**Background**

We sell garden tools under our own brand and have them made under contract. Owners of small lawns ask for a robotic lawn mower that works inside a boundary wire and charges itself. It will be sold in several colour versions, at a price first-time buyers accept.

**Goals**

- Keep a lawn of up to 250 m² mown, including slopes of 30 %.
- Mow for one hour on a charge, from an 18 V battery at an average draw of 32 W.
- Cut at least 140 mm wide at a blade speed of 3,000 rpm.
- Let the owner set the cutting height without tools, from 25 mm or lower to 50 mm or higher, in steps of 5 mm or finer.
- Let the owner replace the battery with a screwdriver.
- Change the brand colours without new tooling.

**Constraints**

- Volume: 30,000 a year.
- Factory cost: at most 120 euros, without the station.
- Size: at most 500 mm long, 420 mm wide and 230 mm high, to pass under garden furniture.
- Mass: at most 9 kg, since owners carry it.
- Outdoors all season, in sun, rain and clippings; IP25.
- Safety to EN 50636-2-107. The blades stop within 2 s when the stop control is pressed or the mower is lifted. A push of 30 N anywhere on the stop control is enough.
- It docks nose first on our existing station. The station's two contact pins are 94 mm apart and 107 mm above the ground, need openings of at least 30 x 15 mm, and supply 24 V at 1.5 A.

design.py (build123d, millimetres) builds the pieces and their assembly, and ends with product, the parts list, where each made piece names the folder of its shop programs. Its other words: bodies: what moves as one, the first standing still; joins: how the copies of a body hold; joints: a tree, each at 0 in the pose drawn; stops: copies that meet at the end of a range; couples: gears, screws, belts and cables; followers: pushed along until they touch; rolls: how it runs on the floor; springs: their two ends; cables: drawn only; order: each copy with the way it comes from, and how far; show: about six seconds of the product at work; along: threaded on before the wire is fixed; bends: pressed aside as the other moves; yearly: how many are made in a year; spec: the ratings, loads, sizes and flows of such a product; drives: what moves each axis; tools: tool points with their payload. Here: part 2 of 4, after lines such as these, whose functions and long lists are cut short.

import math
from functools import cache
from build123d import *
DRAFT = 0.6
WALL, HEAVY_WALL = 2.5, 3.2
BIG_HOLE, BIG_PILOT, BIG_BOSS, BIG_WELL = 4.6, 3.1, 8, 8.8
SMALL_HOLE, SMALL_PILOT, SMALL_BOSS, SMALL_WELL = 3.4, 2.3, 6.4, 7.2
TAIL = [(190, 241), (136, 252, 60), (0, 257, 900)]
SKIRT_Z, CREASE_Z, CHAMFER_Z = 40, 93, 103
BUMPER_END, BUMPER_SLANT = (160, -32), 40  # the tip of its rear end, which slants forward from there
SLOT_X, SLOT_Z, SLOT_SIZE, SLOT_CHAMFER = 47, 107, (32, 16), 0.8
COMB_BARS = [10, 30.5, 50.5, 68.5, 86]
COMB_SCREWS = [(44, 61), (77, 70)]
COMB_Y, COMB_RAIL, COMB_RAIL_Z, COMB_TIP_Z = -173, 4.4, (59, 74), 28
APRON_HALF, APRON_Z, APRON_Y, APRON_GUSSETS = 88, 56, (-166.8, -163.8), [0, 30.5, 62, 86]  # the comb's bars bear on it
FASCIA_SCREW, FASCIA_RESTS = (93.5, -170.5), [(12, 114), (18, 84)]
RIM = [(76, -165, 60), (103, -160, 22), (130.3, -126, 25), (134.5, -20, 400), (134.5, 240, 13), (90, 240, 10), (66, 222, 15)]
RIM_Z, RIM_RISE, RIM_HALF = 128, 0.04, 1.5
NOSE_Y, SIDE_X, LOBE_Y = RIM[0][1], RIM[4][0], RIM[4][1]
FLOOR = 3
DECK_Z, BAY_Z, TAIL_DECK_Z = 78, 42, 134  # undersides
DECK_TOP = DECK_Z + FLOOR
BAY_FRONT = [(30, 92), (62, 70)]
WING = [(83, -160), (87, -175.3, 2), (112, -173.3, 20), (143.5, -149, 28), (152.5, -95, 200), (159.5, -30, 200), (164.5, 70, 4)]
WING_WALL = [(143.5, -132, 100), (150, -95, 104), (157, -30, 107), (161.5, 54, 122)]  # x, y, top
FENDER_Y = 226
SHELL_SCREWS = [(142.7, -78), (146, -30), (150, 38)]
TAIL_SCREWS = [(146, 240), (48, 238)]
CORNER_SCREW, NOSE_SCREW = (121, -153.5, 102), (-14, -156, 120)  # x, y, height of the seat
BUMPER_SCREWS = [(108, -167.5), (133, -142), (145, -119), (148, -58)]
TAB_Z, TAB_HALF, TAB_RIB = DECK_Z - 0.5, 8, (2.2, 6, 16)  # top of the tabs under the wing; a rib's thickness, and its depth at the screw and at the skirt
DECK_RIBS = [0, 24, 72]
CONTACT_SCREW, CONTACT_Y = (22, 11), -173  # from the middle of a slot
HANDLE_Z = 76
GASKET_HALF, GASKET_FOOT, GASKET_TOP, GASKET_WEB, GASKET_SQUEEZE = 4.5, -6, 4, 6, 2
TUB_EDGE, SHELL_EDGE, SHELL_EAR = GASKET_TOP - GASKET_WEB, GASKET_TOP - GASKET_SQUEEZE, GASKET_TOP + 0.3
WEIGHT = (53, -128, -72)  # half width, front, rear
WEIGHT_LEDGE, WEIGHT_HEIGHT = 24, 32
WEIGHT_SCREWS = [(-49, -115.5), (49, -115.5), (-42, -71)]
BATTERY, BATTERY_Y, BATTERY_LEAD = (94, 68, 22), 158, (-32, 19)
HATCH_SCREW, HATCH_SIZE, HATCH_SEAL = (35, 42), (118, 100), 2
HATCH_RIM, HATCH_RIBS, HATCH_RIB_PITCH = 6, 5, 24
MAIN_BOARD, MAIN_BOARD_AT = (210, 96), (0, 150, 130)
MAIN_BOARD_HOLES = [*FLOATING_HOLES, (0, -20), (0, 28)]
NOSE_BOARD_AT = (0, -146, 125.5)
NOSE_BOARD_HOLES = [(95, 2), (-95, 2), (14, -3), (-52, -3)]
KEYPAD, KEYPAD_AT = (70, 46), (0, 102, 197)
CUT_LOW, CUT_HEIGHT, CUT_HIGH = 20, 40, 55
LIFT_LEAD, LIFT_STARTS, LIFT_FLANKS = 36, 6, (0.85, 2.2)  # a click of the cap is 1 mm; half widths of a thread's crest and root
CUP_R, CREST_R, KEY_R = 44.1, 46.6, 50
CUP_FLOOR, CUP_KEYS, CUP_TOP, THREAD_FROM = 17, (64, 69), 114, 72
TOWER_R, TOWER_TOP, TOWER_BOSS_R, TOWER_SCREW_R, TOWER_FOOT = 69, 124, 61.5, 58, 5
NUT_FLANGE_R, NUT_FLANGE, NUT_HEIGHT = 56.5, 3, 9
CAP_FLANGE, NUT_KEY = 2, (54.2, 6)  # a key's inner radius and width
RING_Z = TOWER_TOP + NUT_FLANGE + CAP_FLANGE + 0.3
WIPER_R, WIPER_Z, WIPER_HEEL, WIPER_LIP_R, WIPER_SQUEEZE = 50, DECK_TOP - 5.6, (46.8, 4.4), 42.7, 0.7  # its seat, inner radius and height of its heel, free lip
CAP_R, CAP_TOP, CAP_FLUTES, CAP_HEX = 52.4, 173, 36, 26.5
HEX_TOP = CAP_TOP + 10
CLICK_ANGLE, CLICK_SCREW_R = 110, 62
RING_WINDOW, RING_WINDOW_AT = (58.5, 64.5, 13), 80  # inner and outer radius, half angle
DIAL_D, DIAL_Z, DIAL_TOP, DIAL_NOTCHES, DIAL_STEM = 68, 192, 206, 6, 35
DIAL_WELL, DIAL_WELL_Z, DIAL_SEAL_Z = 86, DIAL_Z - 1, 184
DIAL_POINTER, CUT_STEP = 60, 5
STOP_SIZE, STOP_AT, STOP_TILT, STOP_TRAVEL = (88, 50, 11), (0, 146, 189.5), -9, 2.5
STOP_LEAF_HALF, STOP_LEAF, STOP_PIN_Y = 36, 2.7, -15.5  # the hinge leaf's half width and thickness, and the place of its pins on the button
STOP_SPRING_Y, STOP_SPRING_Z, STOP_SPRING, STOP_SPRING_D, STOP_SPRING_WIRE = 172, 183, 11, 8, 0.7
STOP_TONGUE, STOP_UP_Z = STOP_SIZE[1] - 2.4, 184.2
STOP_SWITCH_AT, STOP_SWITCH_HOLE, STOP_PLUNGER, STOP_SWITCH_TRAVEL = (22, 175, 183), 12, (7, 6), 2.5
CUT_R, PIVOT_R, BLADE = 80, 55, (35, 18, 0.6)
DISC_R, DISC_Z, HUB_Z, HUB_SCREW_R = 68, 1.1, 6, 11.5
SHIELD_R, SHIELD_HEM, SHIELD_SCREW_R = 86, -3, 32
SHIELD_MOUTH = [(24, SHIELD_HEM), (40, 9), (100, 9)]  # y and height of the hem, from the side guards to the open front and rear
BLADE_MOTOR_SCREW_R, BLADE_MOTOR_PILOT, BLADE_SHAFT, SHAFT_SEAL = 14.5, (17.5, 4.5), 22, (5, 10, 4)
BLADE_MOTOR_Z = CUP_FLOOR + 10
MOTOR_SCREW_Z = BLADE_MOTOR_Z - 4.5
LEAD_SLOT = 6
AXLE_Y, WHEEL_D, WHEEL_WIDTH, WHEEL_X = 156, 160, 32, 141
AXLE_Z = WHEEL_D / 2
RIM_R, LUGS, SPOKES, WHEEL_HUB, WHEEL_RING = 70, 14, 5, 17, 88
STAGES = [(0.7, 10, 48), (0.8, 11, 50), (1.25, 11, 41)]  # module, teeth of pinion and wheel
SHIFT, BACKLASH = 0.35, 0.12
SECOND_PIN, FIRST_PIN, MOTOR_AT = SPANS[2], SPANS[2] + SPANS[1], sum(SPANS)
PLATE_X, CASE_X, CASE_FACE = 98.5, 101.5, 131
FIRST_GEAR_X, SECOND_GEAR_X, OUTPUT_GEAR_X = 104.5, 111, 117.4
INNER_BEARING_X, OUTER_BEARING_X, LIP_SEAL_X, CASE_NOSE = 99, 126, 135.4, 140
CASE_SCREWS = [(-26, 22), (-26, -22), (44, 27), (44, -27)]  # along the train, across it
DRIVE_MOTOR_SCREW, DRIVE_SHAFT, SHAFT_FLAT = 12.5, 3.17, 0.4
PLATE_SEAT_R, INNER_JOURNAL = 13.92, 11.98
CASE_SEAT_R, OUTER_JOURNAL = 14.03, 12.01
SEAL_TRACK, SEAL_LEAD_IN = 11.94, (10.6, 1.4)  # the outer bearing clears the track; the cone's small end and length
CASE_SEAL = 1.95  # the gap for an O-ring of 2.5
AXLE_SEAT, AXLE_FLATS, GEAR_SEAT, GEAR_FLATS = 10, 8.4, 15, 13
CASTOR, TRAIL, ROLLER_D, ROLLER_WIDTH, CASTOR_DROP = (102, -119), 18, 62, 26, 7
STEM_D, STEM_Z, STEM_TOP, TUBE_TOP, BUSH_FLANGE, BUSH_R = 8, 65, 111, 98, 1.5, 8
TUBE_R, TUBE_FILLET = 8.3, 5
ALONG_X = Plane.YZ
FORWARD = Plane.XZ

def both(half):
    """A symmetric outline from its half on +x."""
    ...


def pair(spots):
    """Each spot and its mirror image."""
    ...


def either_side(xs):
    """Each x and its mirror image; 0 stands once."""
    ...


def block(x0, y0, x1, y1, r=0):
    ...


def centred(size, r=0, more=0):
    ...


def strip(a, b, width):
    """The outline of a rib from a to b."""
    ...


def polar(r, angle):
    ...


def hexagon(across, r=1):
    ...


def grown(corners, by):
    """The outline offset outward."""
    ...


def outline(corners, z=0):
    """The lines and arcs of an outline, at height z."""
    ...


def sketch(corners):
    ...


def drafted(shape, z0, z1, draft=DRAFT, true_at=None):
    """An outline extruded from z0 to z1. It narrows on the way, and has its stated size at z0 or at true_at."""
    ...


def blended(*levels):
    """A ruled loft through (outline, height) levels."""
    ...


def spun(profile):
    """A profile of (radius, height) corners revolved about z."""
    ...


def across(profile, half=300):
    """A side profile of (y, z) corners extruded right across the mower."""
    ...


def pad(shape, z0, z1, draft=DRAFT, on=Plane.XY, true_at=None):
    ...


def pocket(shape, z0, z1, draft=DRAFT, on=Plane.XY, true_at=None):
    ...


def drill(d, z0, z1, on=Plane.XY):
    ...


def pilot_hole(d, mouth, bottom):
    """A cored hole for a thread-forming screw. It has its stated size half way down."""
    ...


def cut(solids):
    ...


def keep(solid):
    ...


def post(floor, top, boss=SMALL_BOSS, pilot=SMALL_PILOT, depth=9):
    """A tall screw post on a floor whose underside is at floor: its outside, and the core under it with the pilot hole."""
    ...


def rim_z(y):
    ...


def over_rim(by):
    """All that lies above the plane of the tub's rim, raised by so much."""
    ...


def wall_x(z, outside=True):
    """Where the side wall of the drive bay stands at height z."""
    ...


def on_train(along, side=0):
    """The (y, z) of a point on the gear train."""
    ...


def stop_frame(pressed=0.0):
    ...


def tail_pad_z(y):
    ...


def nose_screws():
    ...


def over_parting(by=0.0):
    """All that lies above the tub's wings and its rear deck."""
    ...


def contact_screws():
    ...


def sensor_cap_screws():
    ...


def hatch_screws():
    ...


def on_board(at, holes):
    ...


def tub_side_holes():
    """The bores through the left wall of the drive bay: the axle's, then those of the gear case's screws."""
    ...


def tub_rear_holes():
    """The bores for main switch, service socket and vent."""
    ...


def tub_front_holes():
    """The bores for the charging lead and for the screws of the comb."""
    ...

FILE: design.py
@cache
def make_tub():
    """The sealed chassis, with its wings, rear deck, handle and battery bay."""
    rim = both(RIM)
    bay_front = [(x, y - WALL - 0.3) for x, y in BAY_FRONT]
    bay = both([*bay_front, (SIDE_X + RIM_HALF - 0.4, bay_front[-1][1]), *grown(rim, RIM_HALF - 0.4)[4:len(RIM)]])
    tail_line = [(178, FENDER_Y, 3), (173, 243.5, 8), *grown(both([(200, 0), *TAIL]), 0.2)[2:4]]
    deck = both([(SIDE_X - 1, RIM[-1][1] - 3), (SIDE_X - 1, FENDER_Y), *tail_line])
    battery = centred(BATTERY, 1, 0.55)
    bay_top = BAY_Z + BATTERY[2]
    with BuildPart() as tub:
        # Walls above and below the parting, wings and rear deck
        add((drafted(grown(rim, RIM_HALF), 70, 150, true_at=RIM_Z) & over_parting()).cut(over_rim(TUB_EDGE)).solids())
        add(drafted(bay, 140, BAY_Z, true_at=RIM_Z).cut(over_parting()).solids())
        pad(both(WING), DECK_TOP, DECK_Z)
        upstand = drafted(deck, TAIL_DECK_Z, rim_z(250) + 1.5, 1).cut(drafted(grown(both([(100, FENDER_Y - 17), (140, FENDER_Y - 17), (140, FENDER_Y), *tail_line]), -2.2), TAIL_DECK_Z + FLOOR, 160, -1)).cut(over_rim(-0.5) & drafted(block(-200, 200, 200, 246), 130, 160, 0))
        ribs = [strip((x, RIM[-1][1]), (x, TAIL[-1][1] - 1.5 - abs(x) / 28), 1.8) for x in either_side(DECK_RIBS)]
        ribs += [strip((x, y), (x + math.copysign(reach, x), y + dy), 1.8) for x, y in pair(TAIL_SCREWS[:1]) for reach, dy in ((28.5, -6), (3, 9))]
        ribs += [strip((x, y), (x, y + dy), 1.8) for x, y in pair(TAIL_SCREWS[1:]) for dy in (-12, 16)]
        upstand = upstand.fuse(*[drafted(rib, TAIL_DECK_Z + FLOOR - 1, tail_pad_z(TAIL_SCREWS[1][1]) - 0.3) for rib in ribs])
        add(upstand.cut(drafted(grown(rim, GASKET_HALF + 1), TAIL_DECK_Z + FLOOR, 160, -1)).solids())
        # The apron behind the tub is the carrying handle
        apron = both([(60, 215), (89, 238), (89, 250.3), (0, 257.1, 900)])
        add(drafted(apron, TAIL_DECK_Z + 0.5, HANDLE_Z).cut(drafted(both([(63.5, 223.3, 14), (85.7, 240.2), (85.7, 247.2), (0, 253.9, 900)]), TAIL_DECK_Z, 70, -DRAFT)).solids())
        # The room inside, with the high floor over the blade
        step = both([(150, -200), (150, BAY_FRONT[-1][1]), *BAY_FRONT[::-1]])
        cut(drafted(grown(rim, -RIM_HALF), 160, BAY_Z + FLOOR, true_at=RIM_Z).cut(drafted(step, 40, DECK_TOP, true_at=DECK_TOP)).solids())
        pad(both([(BAY_FRONT[1][0] + 2, 60), (BAY_FRONT[1][0] + 2, BAY_FRONT[1][1] - 1), *[(x, y - 1) for x, y in BAY_FRONT[::-1]]]), DECK_Z, DECK_TOP, 0)
        # Wing walls and their ribs, side guards under them, and the rear comb
        walls = []
        for side in (1, -1):
            line = [(side * x, y, z) for x, y, z in WING_WALL]
            walls += [drafted(grown(strip(a, b, 1.6), 0.6), DECK_TOP - 1, a[2] + (b[2] - a[2]) * 0.9 * (b[1] > 0)) for a, b in zip(line, line[1:])]
            for y in (WING_WALL[0][1] + 0.6, *[y for _, y in SHELL_SCREWS], 4, WING_WALL[-1][1] - 0.6):
                reach = WING_WALL[0][0] if y < -120 else next(a[0] + (b[0] - a[0]) * (y - a[1]) / (b[1] - a[1]) for a, b in zip(WING_WALL, WING_WALL[1:]) if y <= b[1])
                walls.append(drafted(strip((side * (min(SIDE_X, SIDE_X + (y + 20) / 25) - 4.5 * (y < -120)), y), (side * reach, y), 2), DECK_TOP - 1, 97 + (y - WING_WALL[0][1]) / 13))
            x, y = SHELL_SCREWS[0]
            walls.append(drafted(strip((side * (x + 3), y), (side * (x + 8.4), y), 8), DECK_TOP - 1, WING_WALL[1][2] - 1))  # a web from the well to the wall
            walls.append(drafted(grown(strip((side * 157.8, BUMPER_END[1] + 4), (side * 162.6, 68), 1), 1), DECK_Z + 1, SKIRT_Z))
        walls += [drafted(block(x - 1.1, BATTERY_Y + HATCH_SIZE[1] / 2 + 2, x + 1.1, RIM[-1][1], 0.8), BAY_Z + 1, 24) for x in range(-56, 57, 16)]
        add(walls)
        # Nose: apron, tunnels for the station's pins, bosses for contacts and comb
        pad(block(-APRON_HALF, APRON_Y[0], APRON_HALF, APRON_Y[1]), DECK_Z + 1, APRON_Z)
        gusset = across([(APRON_Y[1] - 1, APRON_Z + 1), (APRON_Y[1] + 11, DECK_Z + 1), (APRON_Y[1] - 1, DECK_Z + 1)])
        add([gusset & drafted(block(x - 1.1, NOSE_Y - 1, x + 1.1, NOSE_Y + 15), DECK_Z + 1, APRON_Z) for x in either_side(APRON_GUSSETS)])
        with Locations(*pair([(SLOT_X, NOSE_Y)])):
            pad(block(-18.5, 0, 18.5, 32, 1.4), DECK_TOP - 1, SLOT_Z + 11.5)
            pocket(block(-15.6, DECK_TOP + 0.2, 15.6, SLOT_Z + 8.7, 1), 4, -29, on=FORWARD)
        add([FORWARD * Pos(x, z) * drafted(d, -NOSE_Y, -CONTACT_Y, true_at=-CONTACT_Y) for spots, d in ((contact_screws(), SMALL_BOSS), (pair(COMB_SCREWS), BIG_BOSS)) for x, z in spots])
        cut([FORWARD * Pos(x, z) * pilot_hole(SMALL_PILOT, -CONTACT_Y + 1, -NOSE_Y + 0.3) for x, z in contact_screws()])
        # Battery bay, open from below
        with Locations((0, BATTERY_Y)):
            pad(grown(battery, WALL), BAY_Z + 1, bay_top + WALL)
            pocket(battery, BAY_Z - 1, bay_top)
            with Locations(BATTERY_LEAD):
                drill(22, bay_top - 1, bay_top + 4)  # the battery's plug is drawn out through it
        # Posts for the boards and the nose weight
        posts = [(x, y, post(bay_top, MAIN_BOARD_AT[2])) for x, y in on_board(MAIN_BOARD_AT, MAIN_BOARD_HOLES[4:])]
        posts += [(x, y, post(DECK_Z, NOSE_BOARD_AT[2])) for x, y in on_board(NOSE_BOARD_AT, NOSE_BOARD_HOLES[2:3])]
        posts += [(x, y, post(DECK_Z, DECK_TOP + WEIGHT_LEDGE - 1, BIG_BOSS - 0.8, BIG_PILOT, 13)) for x, y in WEIGHT_SCREWS]
        posts += [(x, y, post(DECK_Z, NOSE_BOARD_AT[2])) for x, y in on_board(NOSE_BOARD_AT, NOSE_BOARD_HOLES[:2])]
        add([Pos(x, y) * outside for x, y, (outside, _) in posts])
        cut([Pos(x, y) * hole for x, y, (_, holes) in posts for hole in holes])
        # Blind bosses: for hatch, bumpers, fascia, tower and sensor caps, and under the nose board
        tower, tabs = [polar(TOWER_SCREW_R, 22.5 + 90 * k) for k in range(4)], pair([*BUMPER_SCREWS, FASCIA_SCREW])
        with Locations(*tabs):
            pad(BIG_BOSS, DECK_Z + 1, TAB_Z + 0.04)
        bosses = [(x, y, BAY_Z, 1, BIG_PILOT, 10) for x, y in hatch_screws()] + [(x, y, DECK_Z, 1, BIG_PILOT, 11.5) for x, y in tabs]
        bosses += [(x, y, DECK_TOP, -1, BIG_PILOT, 8.6) for x, y in tower] + [(x, y, DECK_TOP, -1, SMALL_PILOT, 7.6) for x, y in sensor_cap_screws()]
        add([Pos(x, y) * drafted(2.5 * d, z + way, z + way * (depth + 1.8)) for x, y, z, way, d, depth in bosses])
        x, y = on_board(NOSE_BOARD_AT, NOSE_BOARD_HOLES)[3]
        add(Pos(x, y) * drafted(SMALL_BOSS, NOSE_BOARD_AT[2], SLOT_Z + 10, -DRAFT))
        cut([Pos(x, y) * pilot_hole(SMALL_PILOT, NOSE_BOARD_AT[2] + 1, SLOT_Z + 9.9), *[Pos(x, y) * pilot_hole(d, z - way, z + way * depth) for x, y, z, way, d, depth in bosses]])
        # Wells and pads for the screws of the shell
        wells = [(x, y, DECK_Z, rim_z(y) - 8) for x, y in pair(SHELL_SCREWS)] + [(x, y, DECK_Z, z) for x, y, z in nose_screws()]
        add([drafted(strip((x, y), (x + dx, y + dy), web), DECK_TOP - 1, z - 1) for (x, y, z), (dx, dy, web) in zip(nose_screws(), ((-7.5, 6, 5), (7.5, 6, 5), (0, -9, 11.6)))])
        pads = [(x, y, TAIL_DECK_Z, tail_pad_z(y)) for x, y in pair(TAIL_SCREWS)]
        add([Pos(x, y) * drafted(BIG_WELL + 3.4, z, floor + 1, -DRAFT) for x, y, floor, z in wells + pads])
        cut([Pos(x, y) * tool for x, y, floor, z in wells + pads for tool in (drafted(BIG_WELL - 0.6, z - FLOOR, floor - 1, -DRAFT), drafted(BIG_HOLE, z - 4, z + 1, 0))])
        with Locations(NOSE_SCREW[:2]):
            pocket(block(-3.6, NOSE_Y + 1.9 - NOSE_SCREW[1], 3.6, 0, 1), NOSE_SCREW[2] - FLOOR - 0.5, DECK_Z - 1, -DRAFT)
        # Castor tubes with seats for two bushes. The fillet at the foot leads a knock on the roller into the deck
        foot = TUBE_R + (TUBE_TOP - DECK_TOP) * math.tan(math.radians(DRAFT))
        toe = foot + TUBE_FILLET + 1
        with Locations(*pair([CASTOR])):
            add(spun([(0, DECK_TOP - 1), (toe, DECK_TOP - 1), (toe, DECK_TOP), (foot, DECK_TOP, TUBE_FILLET), (TUBE_R, TUBE_TOP), (0, TUBE_TOP)]))
            drill(12, DECK_Z - 1, TUBE_TOP + 1)
        # Opening for the motor cup, with the seat of its wiper, in which the tower centres
        pad(2 * WIPER_R + 5, DECK_Z + 1, WIPER_Z - 2)
        drill(2 * WIPER_HEEL[0] - 0.4, 70, 90)
        pocket(2 * WIPER_R, WIPER_Z, 90, -DRAFT)
        cut([*tub_side_holes(), *[hole.mirror(Plane.YZ) for hole in tub_side_holes()], *tub_rear_holes(), *tub_front_holes(),
             *[Pos(x, y) * drafted(4, DECK_Z - 1, DECK_TOP + 1, 0) for x, y in pair([(139, -110), (141, -60), (146, -12), (146, 20), (140, 48)])]])  # the last are drains
    return tub.part


@cache
def make_gasket():
    """A frame of closed-cell sponge rubber that straddles the tub's rim, drawn at its free size. The shell's edge sinks a third of the way into it."""
    ring = lambda half, z0, z1: drafted(grown(both(RIM), half), z0, z1, 0).cut(drafted(grown(both(RIM), -half), z0, z1, 0))
    with BuildPart() as gasket:
        add((ring(GASKET_HALF, 110, 160) & over_rim(GASKET_FOOT)).cut(over_rim(GASKET_TOP)).solids())
        cut(ring(RIM_HALF - 0.25, 105, 165).cut(over_rim(TUB_EDGE)).solids())
    return gasket.part


@cache
def make_comb():
    """Ten bars that lift the grass ahead of the blades. Their backs bear on the tub's apron, and the rail holds their heads."""
    low, high = COMB_RAIL_Z
    side = [(COMB_Y - 6.5, COMB_TIP_Z - 1), (COMB_Y + 2, COMB_TIP_Z - 1), (APRON_Y[0] + 0.2, APRON_Z), (APRON_Y[0], high + 1), (COMB_Y - 6.5, high + 1)]
    with BuildPart() as comb:
        with Locations(*pair([(x, 0) for x in COMB_BARS])):
            for depth in (7, -7):
                pad(block(-1.4, COMB_TIP_Z, 1.4, high + 0.3, 1), -COMB_Y, -COMB_Y + depth, 1, on=FORWARD)
        keep(across(side))
        pad(block(-COMB_BARS[-1], low, COMB_BARS[-1], high), -COMB_Y, -COMB_Y + COMB_RAIL, on=FORWARD)
        with Locations(*[(x, 0, z) for x, z in pair(COMB_SCREWS)]):
            pad(10.5, -COMB_Y, -COMB_Y + COMB_RAIL, on=FORWARD)
            pocket(BIG_HOLE, -COMB_Y - 1, -COMB_Y + COMB_RAIL + 1, -DRAFT, on=FORWARD)
    return comb.part


CONTACT_LEAF = dict(thickness=0.25, flange=(51, 8), width=27, neck=1.2, radius=1, angle=75, tongue=19)
CLICK_LEAF = dict(thickness=0.4, flange=(9, 9), width=2.4, neck=0.6, radius=1.6, angle=80, tongue=17)


def leaf(thickness, flange, width, neck, radius, angle, tongue):
    """A flat flange round the origin with a tongue that leaves it along +y and is bent up."""
    root = flange[1] / 2 + neck
    bend = lambda r, a: Vector(root, thickness + radius) + Vector(*polar(r, a - 90))
    run = Vector(*polar(tongue, angle))
    with BuildPart() as part:
        with BuildSketch(Plane.YZ):
            with BuildLine():
                for r in (radius, radius + thickness):
                    ThreePointArc(bend(r, 0), bend(r, angle / 2), bend(r, angle))
                Polyline(bend(radius, angle), bend(radius, angle) + run, bend(radius + thickness, angle) + run, bend(radius + thickness, angle))
                Polyline(bend(radius, 0), (0, thickness), (0, 0), bend(radius + thickness, 0))
            make_face()
        extrude(amount=width / 2, both=True)
        with BuildSketch():
            RectangleRounded(*flange, 1)
        extrude(amount=thickness)
    return part.part


def make_contact_leaf():
    with BuildPart() as contact:
        add(leaf(**CONTACT_LEAF))
        with GridLocations(2 * CONTACT_SCREW[0], 0, 2, 1):
            Hole(SMALL_HOLE / 2)
    return contact.part


def make_click_spring():
    with BuildPart() as spring:
        add(leaf(**CLICK_LEAF))
        Hole(SMALL_HOLE / 2)
    return spring.part


def make_nose_weight():
    """Cast iron that keeps the castors down on a slope."""
    half, front, rear = WEIGHT
    with BuildPart() as weight:
        pad(block(-half, front, half, rear, 2), 0, WEIGHT_LEDGE, 2)
        pad(both([(half - 15, front + 1.2, 4), (half - 15, front + 22, 4), (half - 1.2, front + 22, 4), (half - 1.2, rear - 10, 4), (31, rear - 10, 4), (31, rear - 1.2, 4)]), WEIGHT_LEDGE - 1, WEIGHT_HEIGHT, 4)
        for x, y in WEIGHT_SCREWS:
            out = (math.copysign(20, x), 0) if y < rear - 10 else (0, 20)
            pocket([(px, py, 5.5) for px, py, _ in grown(strip((x, y), (x + out[0], y + out[1]), 0.4), 5.8)], -1, 40, -1.5)
    return weight.part


def make_hatch():
    # The lid of the battery bay. Its rim and ribs keep it flat against the foam
    with BuildPart() as hatch:
        pad(centred(HATCH_SIZE, 8), 0, -FLOOR)
        pad(centred(HATCH_SIZE, 7.6, -0.4), -1, -FLOOR - HATCH_RIM)
        pocket(centred(HATCH_SIZE, 5.6, -2.4), -FLOOR, -FLOOR - HATCH_RIM - 0.5, -DRAFT)
        with GridLocations(HATCH_RIB_PITCH, 0, HATCH_RIBS, 1):
            pad(centred((1.8, HATCH_SIZE[1] - 3)), -1, -FLOOR - HATCH_RIM + 0.5)
        with GridLocations(2 * HATCH_SCREW[0], 2 * HATCH_SCREW[1], 2, 2):
            pad(BIG_BOSS, 0, HATCH_SEAL)  # sets the squeeze of the foam
            pocket(BIG_HOLE, HATCH_SEAL + 1, -FLOOR - 1, -DRAFT)
    return hatch.part


HATCH_SEAL_OUTLINE, HATCH_SEAL_SHEET, HATCH_SEAL_HOLE = centred(HATCH_SIZE, 7, -1), 3, BIG_BOSS + 0.4


def make_hatch_seal():
    # Soft closed-cell EPDM foam (25 kPa at 25 %) that seals the bay and pads the battery, drawn at its free thickness
    with BuildPart() as seal:
        extrude(sketch(HATCH_SEAL_OUTLINE), HATCH_SEAL_SHEET)
        with GridLocations(2 * HATCH_SCREW[0], 2 * HATCH_SCREW[1], 2, 2):
            Hole(HATCH_SEAL_HOLE / 2)
    return seal.part


SOCKET_CAP_D = 30


def make_socket_cap():
    """Grips the flange of the service socket."""
    with BuildPart() as cap:
        revolve(Plane.XZ * sketch([(0, 4), (12.2, 4), (12.2, 0), (SOCKET_CAP_D / 2, 0), (SOCKET_CAP_D / 2 - 0.4, 6, 1.5), (11, 6), (10.5, 5.5), (0, 5.5)]))
    return cap.part


# ---------------------------------------------------------------- controls

def make_dial():
    """The height knob: six notches for the fingers, and a hexagon socket that drives the height cap."""
    step, pitch = DIAL_Z + 4, 360 / DIAL_NOTCHES
    lobes = [(*polar(r, -90 + pitch * k + a), corner) for k in range(DIAL_NOTCHES) for r, a, corner in ((33, -13, 2.2), (27, -14, 0.3), (27, 14, 0.3), (33, 13, 2.2), (34.2, pitch / 2, 24))]
    with BuildPart() as dial:
        pad(DIAL_D, DIAL_Z, step, 6)
        add(blended((lobes, step), (grown(lobes, -1), DIAL_TOP - 3), (grown(lobes, -1.45), DIAL_TOP - 1.2), (grown(lobes, -2.1), DIAL_TOP)))
        pocket(DIAL_D - 4.6, DIAL_Z - 1, step - 2, 6)
        pocket(48.6, step - 2.5, DIAL_TOP - 2.2, 9, true_at=step)
        with PolarLocations(0, DIAL_NOTCHES, pitch / 2 - 90):
            pocket([(20, -4.6), (29.8, -6.6, 1.8), (31.2, 0, 9), (29.8, 6.6, 1.8), (20, 4.6)], step - 2.5, DIAL_TOP - 2.2, 9, true_at=step)
        cut(Rot(0, 0, DIAL_POINTER) * drafted(block(22, -0.5, 30, 0.5), DIAL_TOP - 0.4, DIAL_TOP + 1, -10))  # pointer
        pad(DIAL_STEM, DIAL_TOP - 1, CAP_TOP + 2.5, true_at=DIAL_SEAL_Z + 3)
        chamfer(dial.faces().sort_by(Axis.Z)[0].edges(), 0.8)
        pocket(DIAL_STEM - 5, DIAL_TOP - 2.6, HEX_TOP + WALL, 1)
        drill(DIAL_STEM - 5, DIAL_TOP - 2.6, DIAL_TOP + 1)
        pocket(hexagon(CAP_HEX + 0.3), HEX_TOP, CAP_TOP, -DRAFT)
        cut(spun([(4.4, HEX_TOP - 1), (9.6, HEX_TOP - 1), (9, HEX_TOP + 0.6), (5, HEX_TOP + 0.6)]))  # room for the cap's gate mark
        drill(BIG_HOLE, HEX_TOP - 1, HEX_TOP + 4)
    return dial.part


DIAL_PLUG_R = (DIAL_STEM - 5) / 2 + 0.35


def make_dial_plug():
    """A soft plug over the dial's screw, drawn at its free size."""
    r = DIAL_PLUG_R
    with BuildPart() as plug:
        revolve(Plane.XZ * sketch([(0, -1.4), (r - 1.8, -1.8), (r - 1.7, -3.8), (r - 0.6, -3.8), (r, -3), (r, -0.5), (r - 1, 0), (0, 0.4)]))
    return plug.part


def stop_spring_seat():
    """The upper seat of the spring, level, in the button's own frame."""
    return stop_frame().inverse() * Location((0, STOP_SPRING_Y, STOP_SPRING_Z + STOP_SPRING))


def make_stop_button():
    """A flap on two stub pins, whose axis is x and lies ahead of its whole face. Its rear tongue rises against the console."""
    width, length, height = STOP_SIZE
    plan = block(-width / 2, -6, width / 2, length - 6, 5)
    with BuildPart() as button:
        pad(plan, 0, height, 7)
        chamfer(button.faces().sort_by(Axis.Z)[-1].edges(), 1.4)
        # The hinge leaf wraps the front corners and reaches forward under the console, which keeps its pins in their cradles
        leaf = both([(STOP_LEAF_HALF, STOP_PIN_Y), (STOP_LEAF_HALF, STOP_PIN_Y + 5.5, 4), (width / 2 + 1, -5, 4), (width / 2 + 1, 10, 0.5)])
        for side in (1, -1):
            pad(leaf, 0, side * STOP_LEAF / 2)
            pad(4, side * (STOP_LEAF_HALF - 10), side * (STOP_LEAF_HALF + 4), 0, on=ALONG_X.shift_origin((0, STOP_PIN_Y, 0)))
        pocket(grown(plan, -2), -2, height - 2.2, 7, true_at=0)
        add(drafted(block(-12, length - 7.5, 12, STOP_TONGUE, 0.5), 0, 4).cut(stop_frame().inverse() * drafted(500, STOP_UP_Z, DIAL_TOP, 0)).solids())
        seat = stop_spring_seat()
        with Locations((0, seat.position.Y)):
            add(drafted(10.4, 0, height - 1, -DRAFT).cut(Pos(0, -seat.position.Y) * seat * drafted(30, -20, 0, 0)).solids())
            pocket(5.6, 0, height - 2.2)
        # A round-ended pin works the switch
        tip = (stop_frame().inverse() * Pos(*STOP_SWITCH_AT) * Pos(0, 0, STOP_PLUNGER[1] + 1.5)).position
        add(Pos(tip) * spun([(0, -1.5), (1.5, -1.5, 1.45), (1.6, height - 1 - tip.Z), (0, height - 1 - tip.Z)]))
    return button.part


def make_stop_spring():
    with BuildPart() as spring:
        with BuildSketch():
            Circle(STOP_SPRING_D / 2)
            Circle(STOP_SPRING_D / 2 - STOP_SPRING_WIRE, mode=Mode.SUBTRACT)
        extrude(amount=STOP_SPRING)
    return spring.part


KEYPAD_FOIL, FOIL = centred(KEYPAD, 4.5, -0.5), 0.15


def make_keypad_foil():
    with BuildPart() as foil:
        extrude(sketch(KEYPAD_FOIL), FOIL)
    return foil.part


# ---------------------------------------------------------------- height unit and cutter

def make_tower():
    """Guides the motor cup. Three slots take its keys, the fourth its lead. A spigot centres it in the tub and clamps the wiper."""
    base, bore = DECK_TOP + FLOOR, 2 * CREST_R + 0.7
    outside, holes = post(DECK_TOP, RING_Z, BIG_BOSS - 0.8, BIG_PILOT, 11.5)
    with BuildPart() as tower:
        pad(2 * TOWER_R, DECK_TOP, RING_Z)
        pocket(2 * TOWER_R - 6, base, RING_Z + 1, -DRAFT)
        pad(bore + 6.4, base - 1, TOWER_TOP, 0.5)
        pocket(bore, base, TOWER_TOP + 1, -0.5)
        spigot = WIPER_Z + WIPER_HEEL[1] - WIPER_SQUEEZE
        pad(2 * WIPER_R - 0.8, DECK_TOP + 1, spigot, true_at=DECK_TOP)
        with PolarLocations(WIPER_R - 0.55, 8):  # crush ribs take up the scatter of the two mouldings
            pad(1.2, DECK_TOP + 0.5, spigot, 3, true_at=DECK_TOP)
        pocket(2 * WIPER_HEEL[0] + 0.6, DECK_TOP, WIPER_Z, -DRAFT)
        drill(2 * CUP_R + 0.5, DECK_TOP - 1, base + 1)
        with PolarLocations(0, 3, -90, 270):
            pocket(block(CUP_R - 2, -4.1, KEY_R + 3, 4.1), base, RING_Z + 1, -0.5)
        pocket(block(-TOWER_R - 2, -5, -CUP_R + 2, 5), base, RING_Z + 1, -DRAFT)
        with PolarLocations(TOWER_BOSS_R, 4, 45):
            add(outside)
            pad(block(-13, -0.9, 6, 0.9), base - 1, TOWER_TOP - 2, 0.5)
            cut(holes)
        with PolarLocations(TOWER_SCREW_R, 4, 22.5):
            pad(BIG_BOSS + 1, base - 1, DECK_TOP + TOWER_FOOT)
            pocket(BIG_HOLE, DECK_TOP - 1, DECK_TOP + TOWER_FOOT + 1, -DRAFT)
    return tower.part


def make_cup_wiper():
    # One long lip, drawn at its free size, points down the cup's barrel: it scrapes it clean and follows its play
    heel, height = WIPER_HEEL
    with BuildPart() as wiper:
        revolve(Plane.XZ * sketch([(heel, 0), (WIPER_R + 0.1, 0), (WIPER_R + 0.05, height), (heel - 0.6, height), (WIPER_LIP_R, -0.8), (WIPER_LIP_R + 0.9, -1.4), (heel - 0.1, 2.6, 0.3)]))
    return wiper.part


def make_tower_ring():
    """Traps the flanges of height nut and height cap on the tower."""
    with BuildPart() as ring:
        pad(2 * TOWER_R - 1, RING_Z, RING_Z + WALL)
        pad(2 * TOWER_R - 1.2, RING_Z + 1, RING_Z + 7)
        pocket(2 * TOWER_R - 5.2, RING_Z + WALL, RING_Z + 8, -DRAFT)
        drill(2 * CAP_R + 3.6, RING_Z - 1, RING_Z + 4)
        with PolarLocations(TOWER_BOSS_R, 4, 45):
            drill(BIG_HOLE, RING_Z - 1, RING_Z + 4)
        inner, outer, half = RING_WINDOW
        window = [(*polar(outer, -half), 0.8), (outer / math.cos(math.radians(half)), 0, outer - 8), (*polar(outer, half), 0.8),
                  (*polar(inner, half), 0.8), (inner / math.cos(math.radians(half)), 0, inner - 8), (*polar(inner, -half), 0.8)]
        with PolarLocations(0, 4, RING_WINDOW_AT):
            pocket(window, RING_Z - 1, RING_Z + 4, -DRAFT)
        with Locations(polar(CLICK_SCREW_R, CLICK_ANGLE)):
            pad(SMALL_BOSS, RING_Z + 1, RING_Z + 10)
            cut(pilot_hole(SMALL_PILOT, RING_Z + 11, RING_Z - 1))
    return ring.part


def make_height_cap():
    with BuildPart() as cap:
        foot = TOWER_TOP + NUT_FLANGE
        pad(2 * CAP_R, foot, CAP_TOP)
        chamfer(cap.faces().sort_by(Axis.Z)[-1].edges(), 1)
        with PolarLocations(0, CAP_FLUTES, CLICK_ANGLE + 180 / CAP_FLUTES):
            pad([(CAP_R - 1.5, -3.9), (CAP_R + 1.3, -1.3, 0.8), (CAP_R + 1.3, 1.3, 0.8), (CAP_R - 1.5, 3.9)], foot, CAP_TOP - 3)
        pad(2 * NUT_FLANGE_R, foot, foot + CAP_FLANGE)  # notched for the nut's keys, which set the hexagon to the thread
        with PolarLocations(0, LIFT_STARTS):
            pocket(block(NUT_KEY[0] - 0.2, -NUT_KEY[1] / 2 - 0.1, NUT_FLANGE_R + 1, NUT_KEY[1] / 2 + 0.1), foot - 1, foot + CAP_FLANGE + 1, 0)
        pad(hexagon(CAP_HEX), CAP_TOP - 1, HEX_TOP, true_at=HEX_TOP)
        pocket(2 * (CAP_R - WALL), foot - 1, CAP_TOP - WALL, true_at=foot)
        pocket(hexagon(CAP_HEX - 4.6), CAP_TOP - 4, HEX_TOP - 2.2)
        pad(BIG_BOSS - 0.8, HEX_TOP - 1, CAP_TOP - WALL)
        cut(pilot_hole(BIG_PILOT, HEX_TOP + 1, CAP_TOP - 1.4))
    return cap.part


def thread(section, z, turn):
    """One start of the lift thread: a (radius, height) section swept up from the x axis at height z, right-handed, with its ends cut square."""
    steps = max(2, round(turn / 12))
    return Solid.make_loft([Pos(0, 0, z + LIFT_LEAD * turn * k / steps / 360) * Rot(0, 0, turn * k / steps) * (Plane.XZ * Wire(outline(section))) for k in range(steps + 1)])


NUT_TOOTH, NUT_Z = 30, TOWER_TOP + NUT_HEIGHT / 2


def make_height_nut():
    # Six thread segments that don't overlap, so that the mould opens straight
    bore, (crest, root) = CREST_R + 0.4, LIFT_FLANKS
    with BuildPart() as nut:
        revolve(Plane.XZ * sketch([(bore, TOWER_TOP), (NUT_FLANGE_R, TOWER_TOP), (NUT_FLANGE_R, TOWER_TOP + NUT_FLANGE), (CAP_R - WALL + 0.04, TOWER_TOP + NUT_FLANGE),
                                   (CAP_R - WALL - 0.01, TOWER_TOP + NUT_HEIGHT - 1), (CAP_R - WALL - 0.4, TOWER_TOP + NUT_HEIGHT), (bore, TOWER_TOP + NUT_HEIGHT)]))
        with PolarLocations(0, LIFT_STARTS):
            pad(block(NUT_KEY[0], -NUT_KEY[1] / 2, NUT_FLANGE_R - 0.2, NUT_KEY[1] / 2), TOWER_TOP + NUT_FLANGE, TOWER_TOP + NUT_FLANGE + CAP_FLANGE - 0.2)
        tooth = thread([(CUP_R + 0.4, -crest), (bore + 0.6, -root), (bore + 0.6, root), (CUP_R + 0.4, crest)], NUT_Z - LIFT_LEAD * NUT_TOOTH / 720, NUT_TOOTH)
        with PolarLocations(0, LIFT_STARTS, -NUT_TOOTH / 2):
            add(tooth)
    return nut.part


def make_motor_cup():
    # Carries the blade motor up and down. Its smooth barrel slides in the wiper
    pitch, (crest, root) = LIFT_LEAD / LIFT_STARTS, LIFT_FLANKS
    start = 360 * (THREAD_FROM + CUT_HEIGHT - NUT_Z - pitch / 2) / LIFT_LEAD
    turn = 360 * (CUP_TOP - THREAD_FROM - 2.6) / LIFT_LEAD
    ridge = thread([(CUP_R - 0.6, -root), (CREST_R, -crest), (CREST_R, crest), (CUP_R - 0.6, root)], THREAD_FROM, turn)
    bevel = lambda way: drafted([(CUP_R - 1, -way * 1), (CREST_R + 2, -way * 1), (CREST_R + 2, way * 4.5), (CUP_R - 1, way * 0.3)], -4, 4, 0)
    ridge = ridge.cut(Pos(0, 0, THREAD_FROM) * bevel(1), Pos(0, 0, CUP_TOP - 2.6) * Rot(0, 0, turn) * bevel(-1))
    with BuildPart() as cup:
        pad(2 * CUP_R, CUP_KEYS[0] - 2, CUP_FLOOR, 0.5)
        chamfer(cup.faces().sort_by(Axis.Z)[0].edges(), 1)
        pad(2 * CUP_R, CUP_KEYS[0] - 2, CUP_TOP, 0)
        with PolarLocations(0, LIFT_STARTS, start):
            add(ridge)
        with PolarLocations(0, 3, -90, 270):
            pad(block(-3.9, CUP_KEYS[0], 3.9, CUP_KEYS[1], 0.8), CUP_R - 1, KEY_R, 0.5, on=ALONG_X, true_at=CUP_R + 4)
        pocket(2 * CUP_R - 4, CUP_TOP + 1, CUP_FLOOR + WALL)
        with PolarLocations(SHIELD_SCREW_R, 3, 30):
            pad(BIG_BOSS, CUP_FLOOR + 1, CUP_FLOOR + 13.4)
            cut(pilot_hole(BIG_PILOT, CUP_FLOOR - 1, CUP_FLOOR + 11.6))
        with PolarLocations(SHIELD_SCREW_R, 3, 90):
            pocket(6, CUP_FLOOR - 1, CUP_FLOOR + 0.6, 20, true_at=CUP_FLOOR)  # room for the shield's gate mark
        # A raised seat with the pilot and screws of a 775 motor, and under it the housing of the shaft's lip seal
        seal_r, seal_top, pilot_r = SHAFT_SEAL[1] / 2 - 0.08, CUP_FLOOR + SHAFT_SEAL[2] + 0.3, BLADE_MOTOR_PILOT[0] / 2 + 0.1
        pad(43, CUP_FLOOR + 1, BLADE_MOTOR_Z, 3, true_at=BLADE_MOTOR_Z)
        cut(spun([(seal_r + 2.3, CUP_FLOOR - 1), (19.4, CUP_FLOOR - 1), (19, MOTOR_SCREW_Z), (10.2, MOTOR_SCREW_Z), (10.1, seal_top - 1), (seal_r + 2.4, CUP_FLOOR + 1)]))
        cut(spun([(0, CUP_FLOOR - 1), (seal_r + 0.3, CUP_FLOOR - 1), (seal_r + 0.3, CUP_FLOOR), (seal_r, CUP_FLOOR + 0.5), (seal_r, seal_top), (3.5, seal_top), (3.5, seal_top + 1),
                  (pilot_r, seal_top + 1), (pilot_r, BLADE_MOTOR_Z + 1), (0, BLADE_MOTOR_Z + 1)]))
        with PolarLocations(BLADE_MOTOR_SCREW_R, 2):
            drill(4.5, CUP_FLOOR - 1, BLADE_MOTOR_Z + 1)
        cut(cup_lead_slot())
    return cup.part


def cup_lead_slot():
    """The motor's leads are laid in from the rim with their plugs on."""
    half = LEAD_SLOT / 2
    return ALONG_X * drafted([(-half, CUP_KEYS[0] - 1, half - 0.2), (half, CUP_KEYS[0] - 1, half - 0.2), (half, CUP_TOP + 1), (-half, CUP_TOP + 1)], -CUP_R + 4, -CREST_R - 1, -5)


def under_shield():
    """All that lies under the shield's hem."""
    return across(both([*SHIELD_MOUTH, (SHIELD_MOUTH[-1][0], -40)]), 120)


def make_blade_shield():
    # A roof that rises and falls with the disc, and keeps clippings off the cup's wiper. Only its sides come down, as finger guards:
    # the grass comes in upright at the front and the clippings leave at the rear
    top = CUP_FLOOR
    with BuildPart() as shield:
        revolve(Plane.XZ * sketch([(25, top - 2.2), (CUP_R, top - 2.2), (CUP_R + 8, top - 4.4), (SHIELD_R - 2.7, 11.2, 0.8), (SHIELD_R - 2.2, SHIELD_HEM), (SHIELD_R, SHIELD_HEM),
                                   (SHIELD_R - 0.6, 13.3, 3), (CUP_R + 8.3, top - 2.2), (CUP_R + 0.3, top), (25, top)]))
        cut(under_shield())
        with PolarLocations(SHIELD_SCREW_R, 3, 30):
            drill(BIG_HOLE, top - 4, top + 1)
    return shield.part


HUB = dict(flange=32, flange_top=HUB_Z + 5, neck=16, top=CUP_FLOOR - 0.5, pilot=10, foot=HUB_Z - 2.4, bore=5)
HUB_PIN, HUB_PIN_Z = 2, HUB_Z + 7.5  # a spring pin through hub and shaft carries the disc and its torque


def make_blade_hub():
    with BuildPart() as hub:
        with BuildSketch(Plane.XZ):
            Polygon((0, HUB["foot"]), (HUB["pilot"] / 2 - 0.4, HUB["foot"]), (HUB["pilot"] / 2, HUB["foot"] + 0.4), (HUB["pilot"] / 2, HUB_Z), (HUB["flange"] / 2, HUB_Z), (HUB["flange"] / 2, HUB["flange_top"]),
                    (HUB["neck"] / 2, HUB["flange_top"]), (HUB["neck"] / 2, HUB["top"] - 0.4), (HUB["neck"] / 2 - 0.4, HUB["top"]), (0, HUB["top"]), align=None)
        revolve()
        Hole(HUB["bore"] / 2)
        with PolarLocations(HUB_SCREW_R, 3, 30):
            drill(4, HUB_Z - 1, HUB["flange_top"] + 1)
        with Locations((0, 0, HUB_PIN_Z)):
            drill(HUB_PIN, -HUB["neck"], HUB["neck"], on=FORWARD)
    return hub.part


def make_blade_disc():
    # Three ribbed bosses take the brass inserts of the blade screws
    with BuildPart() as disc:
        revolve(Plane.XZ * sketch([(HUB["pilot"] / 2 + 0.05, HUB_Z - WALL), (18, HUB_Z - WALL), (25, DISC_Z), (DISC_R, DISC_Z), (DISC_R - 0.1, DISC_Z + 4.5), (DISC_R - 2, DISC_Z + 4.5),
                                   (DISC_R - 2.2, DISC_Z + WALL), (25.5, DISC_Z + WALL), (18.5, HUB_Z), (HUB["pilot"] / 2 + 0.05, HUB_Z)]))
        with PolarLocations(PIVOT_R, 3, 30):
            pad(10.4, DISC_Z + 1, DISC_Z + 7.4)
            pad(block(-33, -0.8, -4, 0.8), DISC_Z + 1, HUB_Z - 0.4)
            drill(5, 0, DISC_Z + 8)
        with PolarLocations(HUB_SCREW_R, 3, 30):
            drill(4.5, 0, HUB_Z + 1)
    return disc.part


BLADE_TIP = round(math.sqrt(CUT_R ** 2 - (BLADE[1] / 2 - 1) ** 2) - PIVOT_R, 1)
BLADE_OUTLINE, BLADE_HOLE, BLADE_BEVEL, BLADE_LAND = block(BLADE_TIP - BLADE[0], -BLADE[1] / 2, BLADE_TIP, BLADE[1] / 2, 1), 6, 20, 0.05


def make_blade():
    """A razor blade, ground on both long edges: when one is blunt, it is turned over."""
    half, land = BLADE[1] / 2, BLADE_LAND
    with BuildPart() as blade:
        extrude(sketch(BLADE_OUTLINE), BLADE[2])
        Hole(BLADE_HOLE / 2)
        for s in (1, -1):
            pocket([(s * half, land), (s * (half + 1), land), (s * (half + 1), 1 + land), (s * (half - 1 / math.tan(math.radians(BLADE_BEVEL))), 1 + land)], -40, 40, 0, on=ALONG_X)
    return blade.part


BLADE_SCREW = dict(thread=4, length=6, shoulder=5.6, neck=DISC_Z, head=9, height=2.4, socket=2.5, depth=1.6, relief=(3.2, 1.2))


def make_blade_screw():
    """A shoulder screw; z = 0 is the shoulder that bears on the insert."""
    s = BLADE_SCREW
    with BuildPart() as screw:
        revolve(Plane.XZ * sketch([(0, -s["length"]), (s["thread"] / 2 - 0.4, -s["length"]), (s["thread"] / 2, -s["length"] + 0.4), (s["thread"] / 2, 0), (s["shoulder"] / 2, 0), (s["shoulder"] / 2, s["neck"]),
                                   (s["head"] / 2, s["neck"]), (s["head"] / 2, s["neck"] + s["height"] - 0.6), (s["head"] / 2 - 0.6, s["neck"] + s["height"]), (0, s["neck"] + s["height"])]))
        cut(spun(block(s["relief"][0] / 2, -s["relief"][1], s["thread"], 0)))
        pocket(hexagon(s["socket"], 0), s["neck"] + s["height"] - s["depth"], 10, 0)
    return screw.part


# ---------------------------------------------------------------- drive, with greased gears

def teeth(module, count, shift, phase=0.0):
    """The section of a spur gear with 20 degree involute teeth; at phase 0 a tooth lies on +x."""
    pitch = module * count / 2
    base, root, tip = pitch * math.cos(math.radians(20)), pitch - module * (1.25 - shift), pitch + module * (1 + shift)
    involute = lambda r: math.sqrt(max(r * r / base ** 2 - 1, 0)) - math.acos(min(base / r, 1))
    thickness = module * (math.pi / 2 + 2 * shift * math.tan(math.radians(20))) - BACKLASH
    half = lambda r: math.degrees(thickness / (2 * pitch) + involute(pitch) - involute(r))
    edges = []
    for k in range(count):
        at = lambda r, side, tooth=k: Vector(*polar(r, phase + 360 * tooth / count + side * half(r)))
        middle = (root + 1.2 * tip) / 2.2
        edges += [Edge.make_three_point_arc(at(root, -1), at(middle, -1), at(tip, -1)), Edge.make_line(at(tip, -1), at(tip, 1)),
                  Edge.make_three_point_arc(at(tip, 1), at(middle, 1), at(root, 1)), Edge.make_line(at(root, 1), at(root, -1, k + 1))]
    return Face(Wire(edges))


def wheel_teeth(stage, z0, z1):
    """The large gear of a stage, with a gap on +x, toward its pinion."""
    module, _, count = STAGES[stage]
    return Solid.extrude(Pos(0, 0, z0) * teeth(module, count, -SHIFT, 180 / count), (0, 0, z1 - z0))

def pinion_teeth(stage, z0, z1):
    """The small gear of a stage, with a tooth on -x, toward its wheel."""
    module, count, _ = STAGES[stage]
    return Solid.extrude(Pos(0, 0, z0) * teeth(module, count, SHIFT, 180), (0, 0, z1 - z0))


PINION_WIDTH, PINION_BORE, CLUSTER_HUB_R, OUTPUT_GEAR_WIDTH = 6, 3.2, 4.2, 8
PINION_FLAT = PINION_BORE / 2 - SHAFT_FLAT
CLUSTERS = [(5, 12.8), (5.6, 13.6)]  # width of the wheel, and length with the pinion


def make_pinion():
    with BuildPart() as pinion:
        add(pinion_teeth(0, 0, PINION_WIDTH))
        cut(drafted(PINION_BORE, -1, PINION_WIDTH + 1, 0) & drafted(block(-2, -2, 2, PINION_FLAT), -1, PINION_WIDTH + 1, 0))  # the D shaft of a 555 motor
    return pinion.part


def cluster_rim(stage):
    """The inner radius of a wheel's rim."""
    return STAGES[stage][0] * (STAGES[stage][2] / 2 - 1.6) - 2


def cluster(stage):
    """The wheel of one stage with the pinion of the next; it turns on a 4 mm dowel."""
    rim, (width, length) = cluster_rim(stage), CLUSTERS[stage]
    with BuildPart() as gear:
        add([wheel_teeth(stage, 0, width), pinion_teeth(stage + 1, width - 0.5, length)])
        cut(spun([(CLUSTER_HUB_R, -1), (rim + 0.1, -1), (rim, width - WALL), (CLUSTER_HUB_R + 0.1, width - WALL)]))
        drill(4.15, -1, length + 1)
    return gear.part


def make_first_gear():
    return cluster(0)


def make_second_gear():
    return cluster(1)


def flatted(d, flats, z0, z1, draft=0):
    """A round section with two flats."""
    return (drafted(d, z0, z1, draft) & drafted(centred((flats, 2 * d)), z0, z1, draft)).solid()


OUTPUT_HUB, OUTPUT_HUB_Z, OUTPUT_BORE = 20, INNER_BEARING_X + 8.1 - OUTPUT_GEAR_X, (GEAR_SEAT + 0.1, GEAR_FLATS + 0.1)
OUTPUT_CHAMFER = 1.5  # the hub touches the bearing's inner ring only


def make_output_gear():
    with BuildPart() as gear:
        add(wheel_teeth(2, 0, OUTPUT_GEAR_WIDTH))
        pad(OUTPUT_HUB, 0, OUTPUT_HUB_Z, 0)
        chamfer(gear.faces().sort_by(Axis.Z)[0].edges(), OUTPUT_CHAMFER)
        cut(flatted(*OUTPUT_BORE, OUTPUT_HUB_Z - 1, OUTPUT_GEAR_WIDTH + 1))
    return gear.part


def train_frame():
    """The left gear train's frame: x from the axle toward the motor, z along the mower's x."""
    y, z = on_train(1)
    return Plane((0, AXLE_Y, AXLE_Z), x_dir=(0, y - AXLE_Y, z - AXLE_Z), z_dir=(1, 0, 0))


CASE_OUTLINE = [(-30, -30.5, 29), (10, -30.5, 80), (MOTOR_AT + 13, -18.5, 12), (MOTOR_AT + 13, 18.5, 12), (10, 30.5, 80), (-30, 30.5, 29)]


def off_side_wall(by, side=1):
    """A place on the axle that lies parallel to the tub's leaning wall, so far inside it."""
    dx, dz = polar(1, -DRAFT)
    return Location(Plane((side * (wall_x(AXLE_Z, False) - by), AXLE_Y, AXLE_Z), z_dir=(side * dx, 0, dz)))


def case_spots():
    return [(along, -side) for along, side in CASE_SCREWS]


@cache
def make_left_gear_case():
    """The outer half of the gearbox. Its nose passes through the tub's wall, and its four columns bear on it."""
    with BuildPart() as case:
        pad(CASE_OUTLINE, CASE_X, CASE_FACE)
        with Locations(*case_spots()):
            pad(BIG_BOSS + 0.6, CASE_X, SIDE_X)
        pocket(grown(CASE_OUTLINE, -2.2), CASE_X - 1, CASE_FACE - WALL, true_at=CASE_X)
        with Locations(*case_spots()):
            pad(BIG_BOSS - 0.6, CASE_X, CASE_FACE - 1, -DRAFT)
            cut([pilot_hole(BIG_PILOT, mouth, (CASE_X + SIDE_X) / 2) for mouth in (CASE_X - 1, SIDE_X + 1)])
        # The groove of the O-ring, and in it the nose with the seats of bearing 6001 and of a 12 x 22 x 4 lip seal
        pad(44, CASE_FACE - 1, CASE_FACE + 1, 3)
        cut(drafted(40.5, CASE_FACE + 2, CASE_FACE - 2, 3, true_at=CASE_FACE) & train_frame().location.inverse() * off_side_wall(CASE_SEAL) * drafted(50, 0, 5, 0))
        add(spun([(0, OUTER_BEARING_X), (16.6, OUTER_BEARING_X), (16.87, CASE_FACE - 1), (16.8, CASE_NOSE - 3.5), (13.6, CASE_NOSE - 3.2), (13.5, CASE_NOSE), (0, CASE_NOSE)]))
        cut(spun([(0, OUTER_BEARING_X - 1), (14.5, OUTER_BEARING_X - 1), (14.5, OUTER_BEARING_X), (CASE_SEAT_R, OUTER_BEARING_X + 0.8), (CASE_SEAT_R, OUTER_BEARING_X + 8), (12, OUTER_BEARING_X + 8), (12, OUTER_BEARING_X + 8.3),
                  (9.5, OUTER_BEARING_X + 8.3), (9.5, LIP_SEAL_X), (10.9, LIP_SEAL_X), (10.9, CASE_NOSE - 0.8), (11.2, CASE_NOSE), (11.2, CASE_NOSE + 1), (0, CASE_NOSE + 1)]))
        for at, x, (_, length) in zip((FIRST_PIN, SECOND_PIN), (FIRST_GEAR_X, SECOND_GEAR_X), CLUSTERS):
            foot = x + length + 0.3
            with Locations((at, 0)):
                pad(7, foot, CASE_FACE - 1, -DRAFT)
                drill(4.06, foot - 1, CASE_FACE - 1.4)
                pocket(5, foot - 0.1, foot + 1, 30, true_at=foot)
        cut([Pos(along, -side) * drafted(11, wall_x(on_train(along, side)[1], False) - 0.02, SIDE_X + 1, 0) for along, side in CASE_SCREWS])
    return case.part


def make_right_gear_case():
    return mirror(make_left_gear_case(), Plane.XY)


def board_boss_pilots():
    """In the motor plate's frame, which is the mower's."""
    return [Pos(x, y) * pilot_hole(SMALL_PILOT, MAIN_BOARD_AT[2] + 1, MAIN_BOARD_AT[2] - 9) for x, y in on_board(MAIN_BOARD_AT, MAIN_BOARD_HOLES[0:4:2])]


@cache
def make_left_motor_plate():
    """The inner half of the gearbox. It carries the motor, the inner bearing and one end of the main board."""
    frame, top = train_frame(), MAIN_BOARD_AT[2]
    with BuildPart() as plate:
        add([frame * drafted(CASE_OUTLINE, PLATE_X, CASE_X, 0), *[frame * Pos(*spot) * drafted(BIG_BOSS + 1.4, PLATE_X, CASE_X, 0) for spot in case_spots()],
             frame * Pos(MOTOR_AT, 0) * drafted(37, PLATE_X, CASE_X, 0)])
        for x, y in on_board(MAIN_BOARD_AT, MAIN_BOARD_HOLES[0:4:2]):
            pad([(y - 9, 100), (y + 9, 100), (y + 3, top - 1), (y - 3, top - 1)], PLATE_X, CASE_X, 0, on=ALONG_X)
            add(Pos(x, y) * drafted(SMALL_BOSS, top - 10.5, top, 0))
        cut(board_boss_pilots())
        # A lip that enters the case, the bearing's cup, and the bosses of the dowels
        lip = drafted(grown(CASE_OUTLINE, -2.35), CASE_X - 1, CASE_X + 1.5, 2, true_at=CASE_X).cut(drafted(grown(CASE_OUTLINE, -3.6), CASE_X - 2, CASE_X + 2, 0), *[Pos(*spot) * drafted(BIG_BOSS + 1, CASE_X - 2, CASE_X + 3, 0) for spot in case_spots()])
        add([frame * s for s in (*lip.solids(), drafted(33, CASE_X - 1, INNER_BEARING_X + 8), drafted(33, PLATE_X + 1, INNER_BEARING_X - 2.8),
                                 Pos(FIRST_PIN, 0) * drafted(7.6, CASE_X - 1, FIRST_GEAR_X - 0.2), Pos(SECOND_PIN, 0) * drafted(7.6, CASE_X - 1, SECOND_GEAR_X - 0.2),
                                 *[Pos(at, 0) * drafted(7.6, PLATE_X + 1, PLATE_X - 0.8) for at in (SECOND_PIN,)])])
        cut([frame * s for s in (spun([(0, INNER_BEARING_X - 0.8), (12, INNER_BEARING_X - 0.8), (12, INNER_BEARING_X - 0.2), (PLATE_SEAT_R, INNER_BEARING_X - 0.2), (PLATE_SEAT_R, INNER_BEARING_X + 7.5), (14.4, INNER_BEARING_X + 8), (14.4, INNER_BEARING_X + 9), (0, INNER_BEARING_X + 9)]),
                                 *[Pos(at, 0) * drafted(3.96, PLATE_X + 1, SECOND_GEAR_X, 0) for at in (FIRST_PIN, SECOND_PIN)],
                                 *[Pos(*spot) * drafted(BIG_HOLE, PLATE_X - 1, CASE_X + 1, 0) for spot in case_spots()],
                                 Pos(MOTOR_AT, 0) * drafted(13.1, PLATE_X - 1, CASE_X + 3, 0),  # pilot and screws of a 555 motor
                                 *[Pos(MOTOR_AT, s * DRIVE_MOTOR_SCREW) * drafted(3.4, PLATE_X - 1, CASE_X + 1, 0) for s in (1, -1)],
                                 *[Pos(MOTOR_AT, s * DRIVE_MOTOR_SCREW) * drafted(6.6, CASE_X, CASE_X + 3, 0) for s in (1, -1)])])
    return plate.part


def make_right_motor_plate():
    return mirror(make_left_motor_plate(), Plane.YZ)


# The axle's steps from its inner end: diameter, and the x at which the step ends. Both journals take a bearing 6001.
AXLE_FROM = INNER_BEARING_X + 0.3
AXLE_STEPS = [(INNER_JOURNAL, INNER_BEARING_X + 8), (GEAR_SEAT, OUTER_BEARING_X), (OUTER_JOURNAL, OUTER_BEARING_X + 8), (SEAL_TRACK, WHEEL_X), (AXLE_SEAT, WHEEL_X + WHEEL_HUB - 0.1), (8, WHEEL_X + WHEEL_HUB + 11)]
AXLE_RELIEF = (6.4, 2)


def make_axle():
    profile, x = [(0, AXLE_FROM)], AXLE_FROM
    for d, end in AXLE_STEPS:
        profile, x = [*profile, (d / 2, x), (d / 2, end)], end
    with BuildPart() as axle:
        revolve(Plane.XZ * sketch([*profile, (0, x)]))
        chamfer([axle.edges().filter_by(GeomType.CIRCLE).sort_by(Axis.Z)[k] for k in (0, -1)], 0.6)
        cut(spun([(SEAL_LEAD_IN[0] / 2, WHEEL_X), (SEAL_TRACK / 2, WHEEL_X - SEAL_LEAD_IN[1]), (7, WHEEL_X - SEAL_LEAD_IN[1]), (7, WHEEL_X)]))
        cut(spun(block(AXLE_RELIEF[0] / 2, AXLE_STEPS[4][1], 6, AXLE_STEPS[4][1] + AXLE_RELIEF[1])))
        for flats, z0, z1 in ((GEAR_FLATS, AXLE_STEPS[0][1] - 1, OUTPUT_GEAR_X + OUTPUT_GEAR_WIDTH), (AXLE_FLATS, WHEEL_X, AXLE_STEPS[4][1] + 1)):
            with PolarLocations(flats / 2, 2):
                pocket(block(0, -8, 5, 8), z0, z1, 0)
    return axle.part


WHEEL_MIDDLE, HUB_CATCH = 1 + WHEEL_WIDTH / 2, 12.2


def wheel_rim():
    """The outside of the rim, with the keys that the tyre is moulded over."""
    halves = [drafted(2 * RIM_R, WHEEL_MIDDLE, z) for z in (1, 1 + WHEEL_WIDTH)]
    keys = [Rot(0, 0, 360 * k / LUGS) * drafted(block(RIM_R - 1, -1.2, RIM_R + 1.2, 1.2), WHEEL_MIDDLE, z) for k in range(LUGS) for z in (5, WHEEL_WIDTH - 3)]
    return halves[0].fuse(halves[1], *keys).clean().solid()


@cache
def make_wheel():
    """z = 0 bears on the axle's shoulder; the face with five sunk panels looks outward."""
    face = WHEEL_WIDTH - 1
    panel = [(*polar(27, -17), 3), (*polar(59.5, -25), 4), (62.5, 0, 50), (*polar(59.5, 25), 4), (*polar(27, 17), 3)]
    with BuildPart() as wheel:
        add(wheel_rim())
        pocket(2 * (RIM_R - HEAVY_WALL), 0, face - HEAVY_WALL)
        pocket(2 * (RIM_R - HEAVY_WALL), face + 3, face, 3)
        add(drafted(WHEEL_RING + 2.4, face - 1, 6).cut(drafted(WHEEL_RING - 2.4, face - 1, 5, -DRAFT)))  # ribs behind the face
        with PolarLocations(0, 2 * SPOKES, 90):
            pad(block(7.5, -1.2, RIM_R - 1.5, 1.2), face - 1, 4)
        with PolarLocations(0, SPOKES, 90):
            pad(grown(panel, 2.8), face - 2, face - 5 - HEAVY_WALL, 20, true_at=face - 1)
            pocket(panel, face + 1, face - 5, 20, true_at=face)
        pad(17, 0, WHEEL_HUB, -DRAFT)
        pad(29.4, WHEEL_HUB - WALL, face - 1, -DRAFT)
        pocket(25, face - 2.8, WHEEL_HUB)
        drill(25, face - 2.8, face + 1)
        with PolarLocations(0, 2):
            pocket(block(HUB_CATCH - 2.9, -1.8, HUB_CATCH, 1.8), WHEEL_HUB, WHEEL_HUB - WALL - 0.1, -DRAFT)  # for the hub cap's legs
        cut([flatted(AXLE_SEAT + 0.1, AXLE_FLATS + 0.1, WHEEL_HUB / 2, mouth, -DRAFT) for mouth in (-1, WHEEL_HUB + 1)])
    return wheel.part


@cache
def make_tyre():
    """The tread, with two staggered rows of lugs."""
    tread = WHEEL_D / 2 - 4.5
    lug = [(tread - 1, -4), (WHEEL_D / 2, -2.6, 1), (WHEEL_D / 2, 2.6, 1), (tread - 1, 4)]
    with BuildPart() as tyre:
        for edge, phase in ((1, 0), (1 + WHEEL_WIDTH, 180 / LUGS)):
            pad(2 * tread, WHEEL_MIDDLE, edge, 1.5)
            with PolarLocations(0, LUGS, phase):
                pad(lug, WHEEL_MIDDLE, edge)
        cut(wheel_rim())
    return tyre.part


HUB_CAP_R, HUB_CAP_SKIRT, HUB_CAP_LEG = 19, 4.5, WHEEL_WIDTH - 1 - WHEEL_HUB + WALL


def make_hub_cap():
    """Two legs snap through the floor of the hub. Their barbs slope both ways, so that the cap can be prised off."""
    x, z = HUB_CATCH, -HUB_CAP_LEG
    leg = [(x - 2.1, -1), (x - 0.2, -1), (x - 0.2, z + 0.2), (x + 0.55, z - 0.55), (x + 0.5, z - 0.9), (x - 0.6, z - 3), (x - 1.85, z - 3)]
    with BuildPart() as cap:
        revolve(Plane.XZ * sketch([(0, 0.6), (9.9, 0), (10, -HUB_CAP_SKIRT), (12.25, -HUB_CAP_SKIRT), (12.35, 0), (HUB_CAP_R, 0), (HUB_CAP_R - 0.2, 1.2), (12, 2.2), (0, 2.6)]))
        with PolarLocations(0, 2):
            add(FORWARD * drafted(leg, -3, 3, 0) & drafted(block(0, -1.75, 20, 1.75), 0, z - 4))
    return cap.part


# ---------------------------------------------------------------- castors, drawn round the stem's axis

FORK_TOP, ROLLER_Z = DECK_Z - BUSH_FLANGE, ROLLER_D / 2
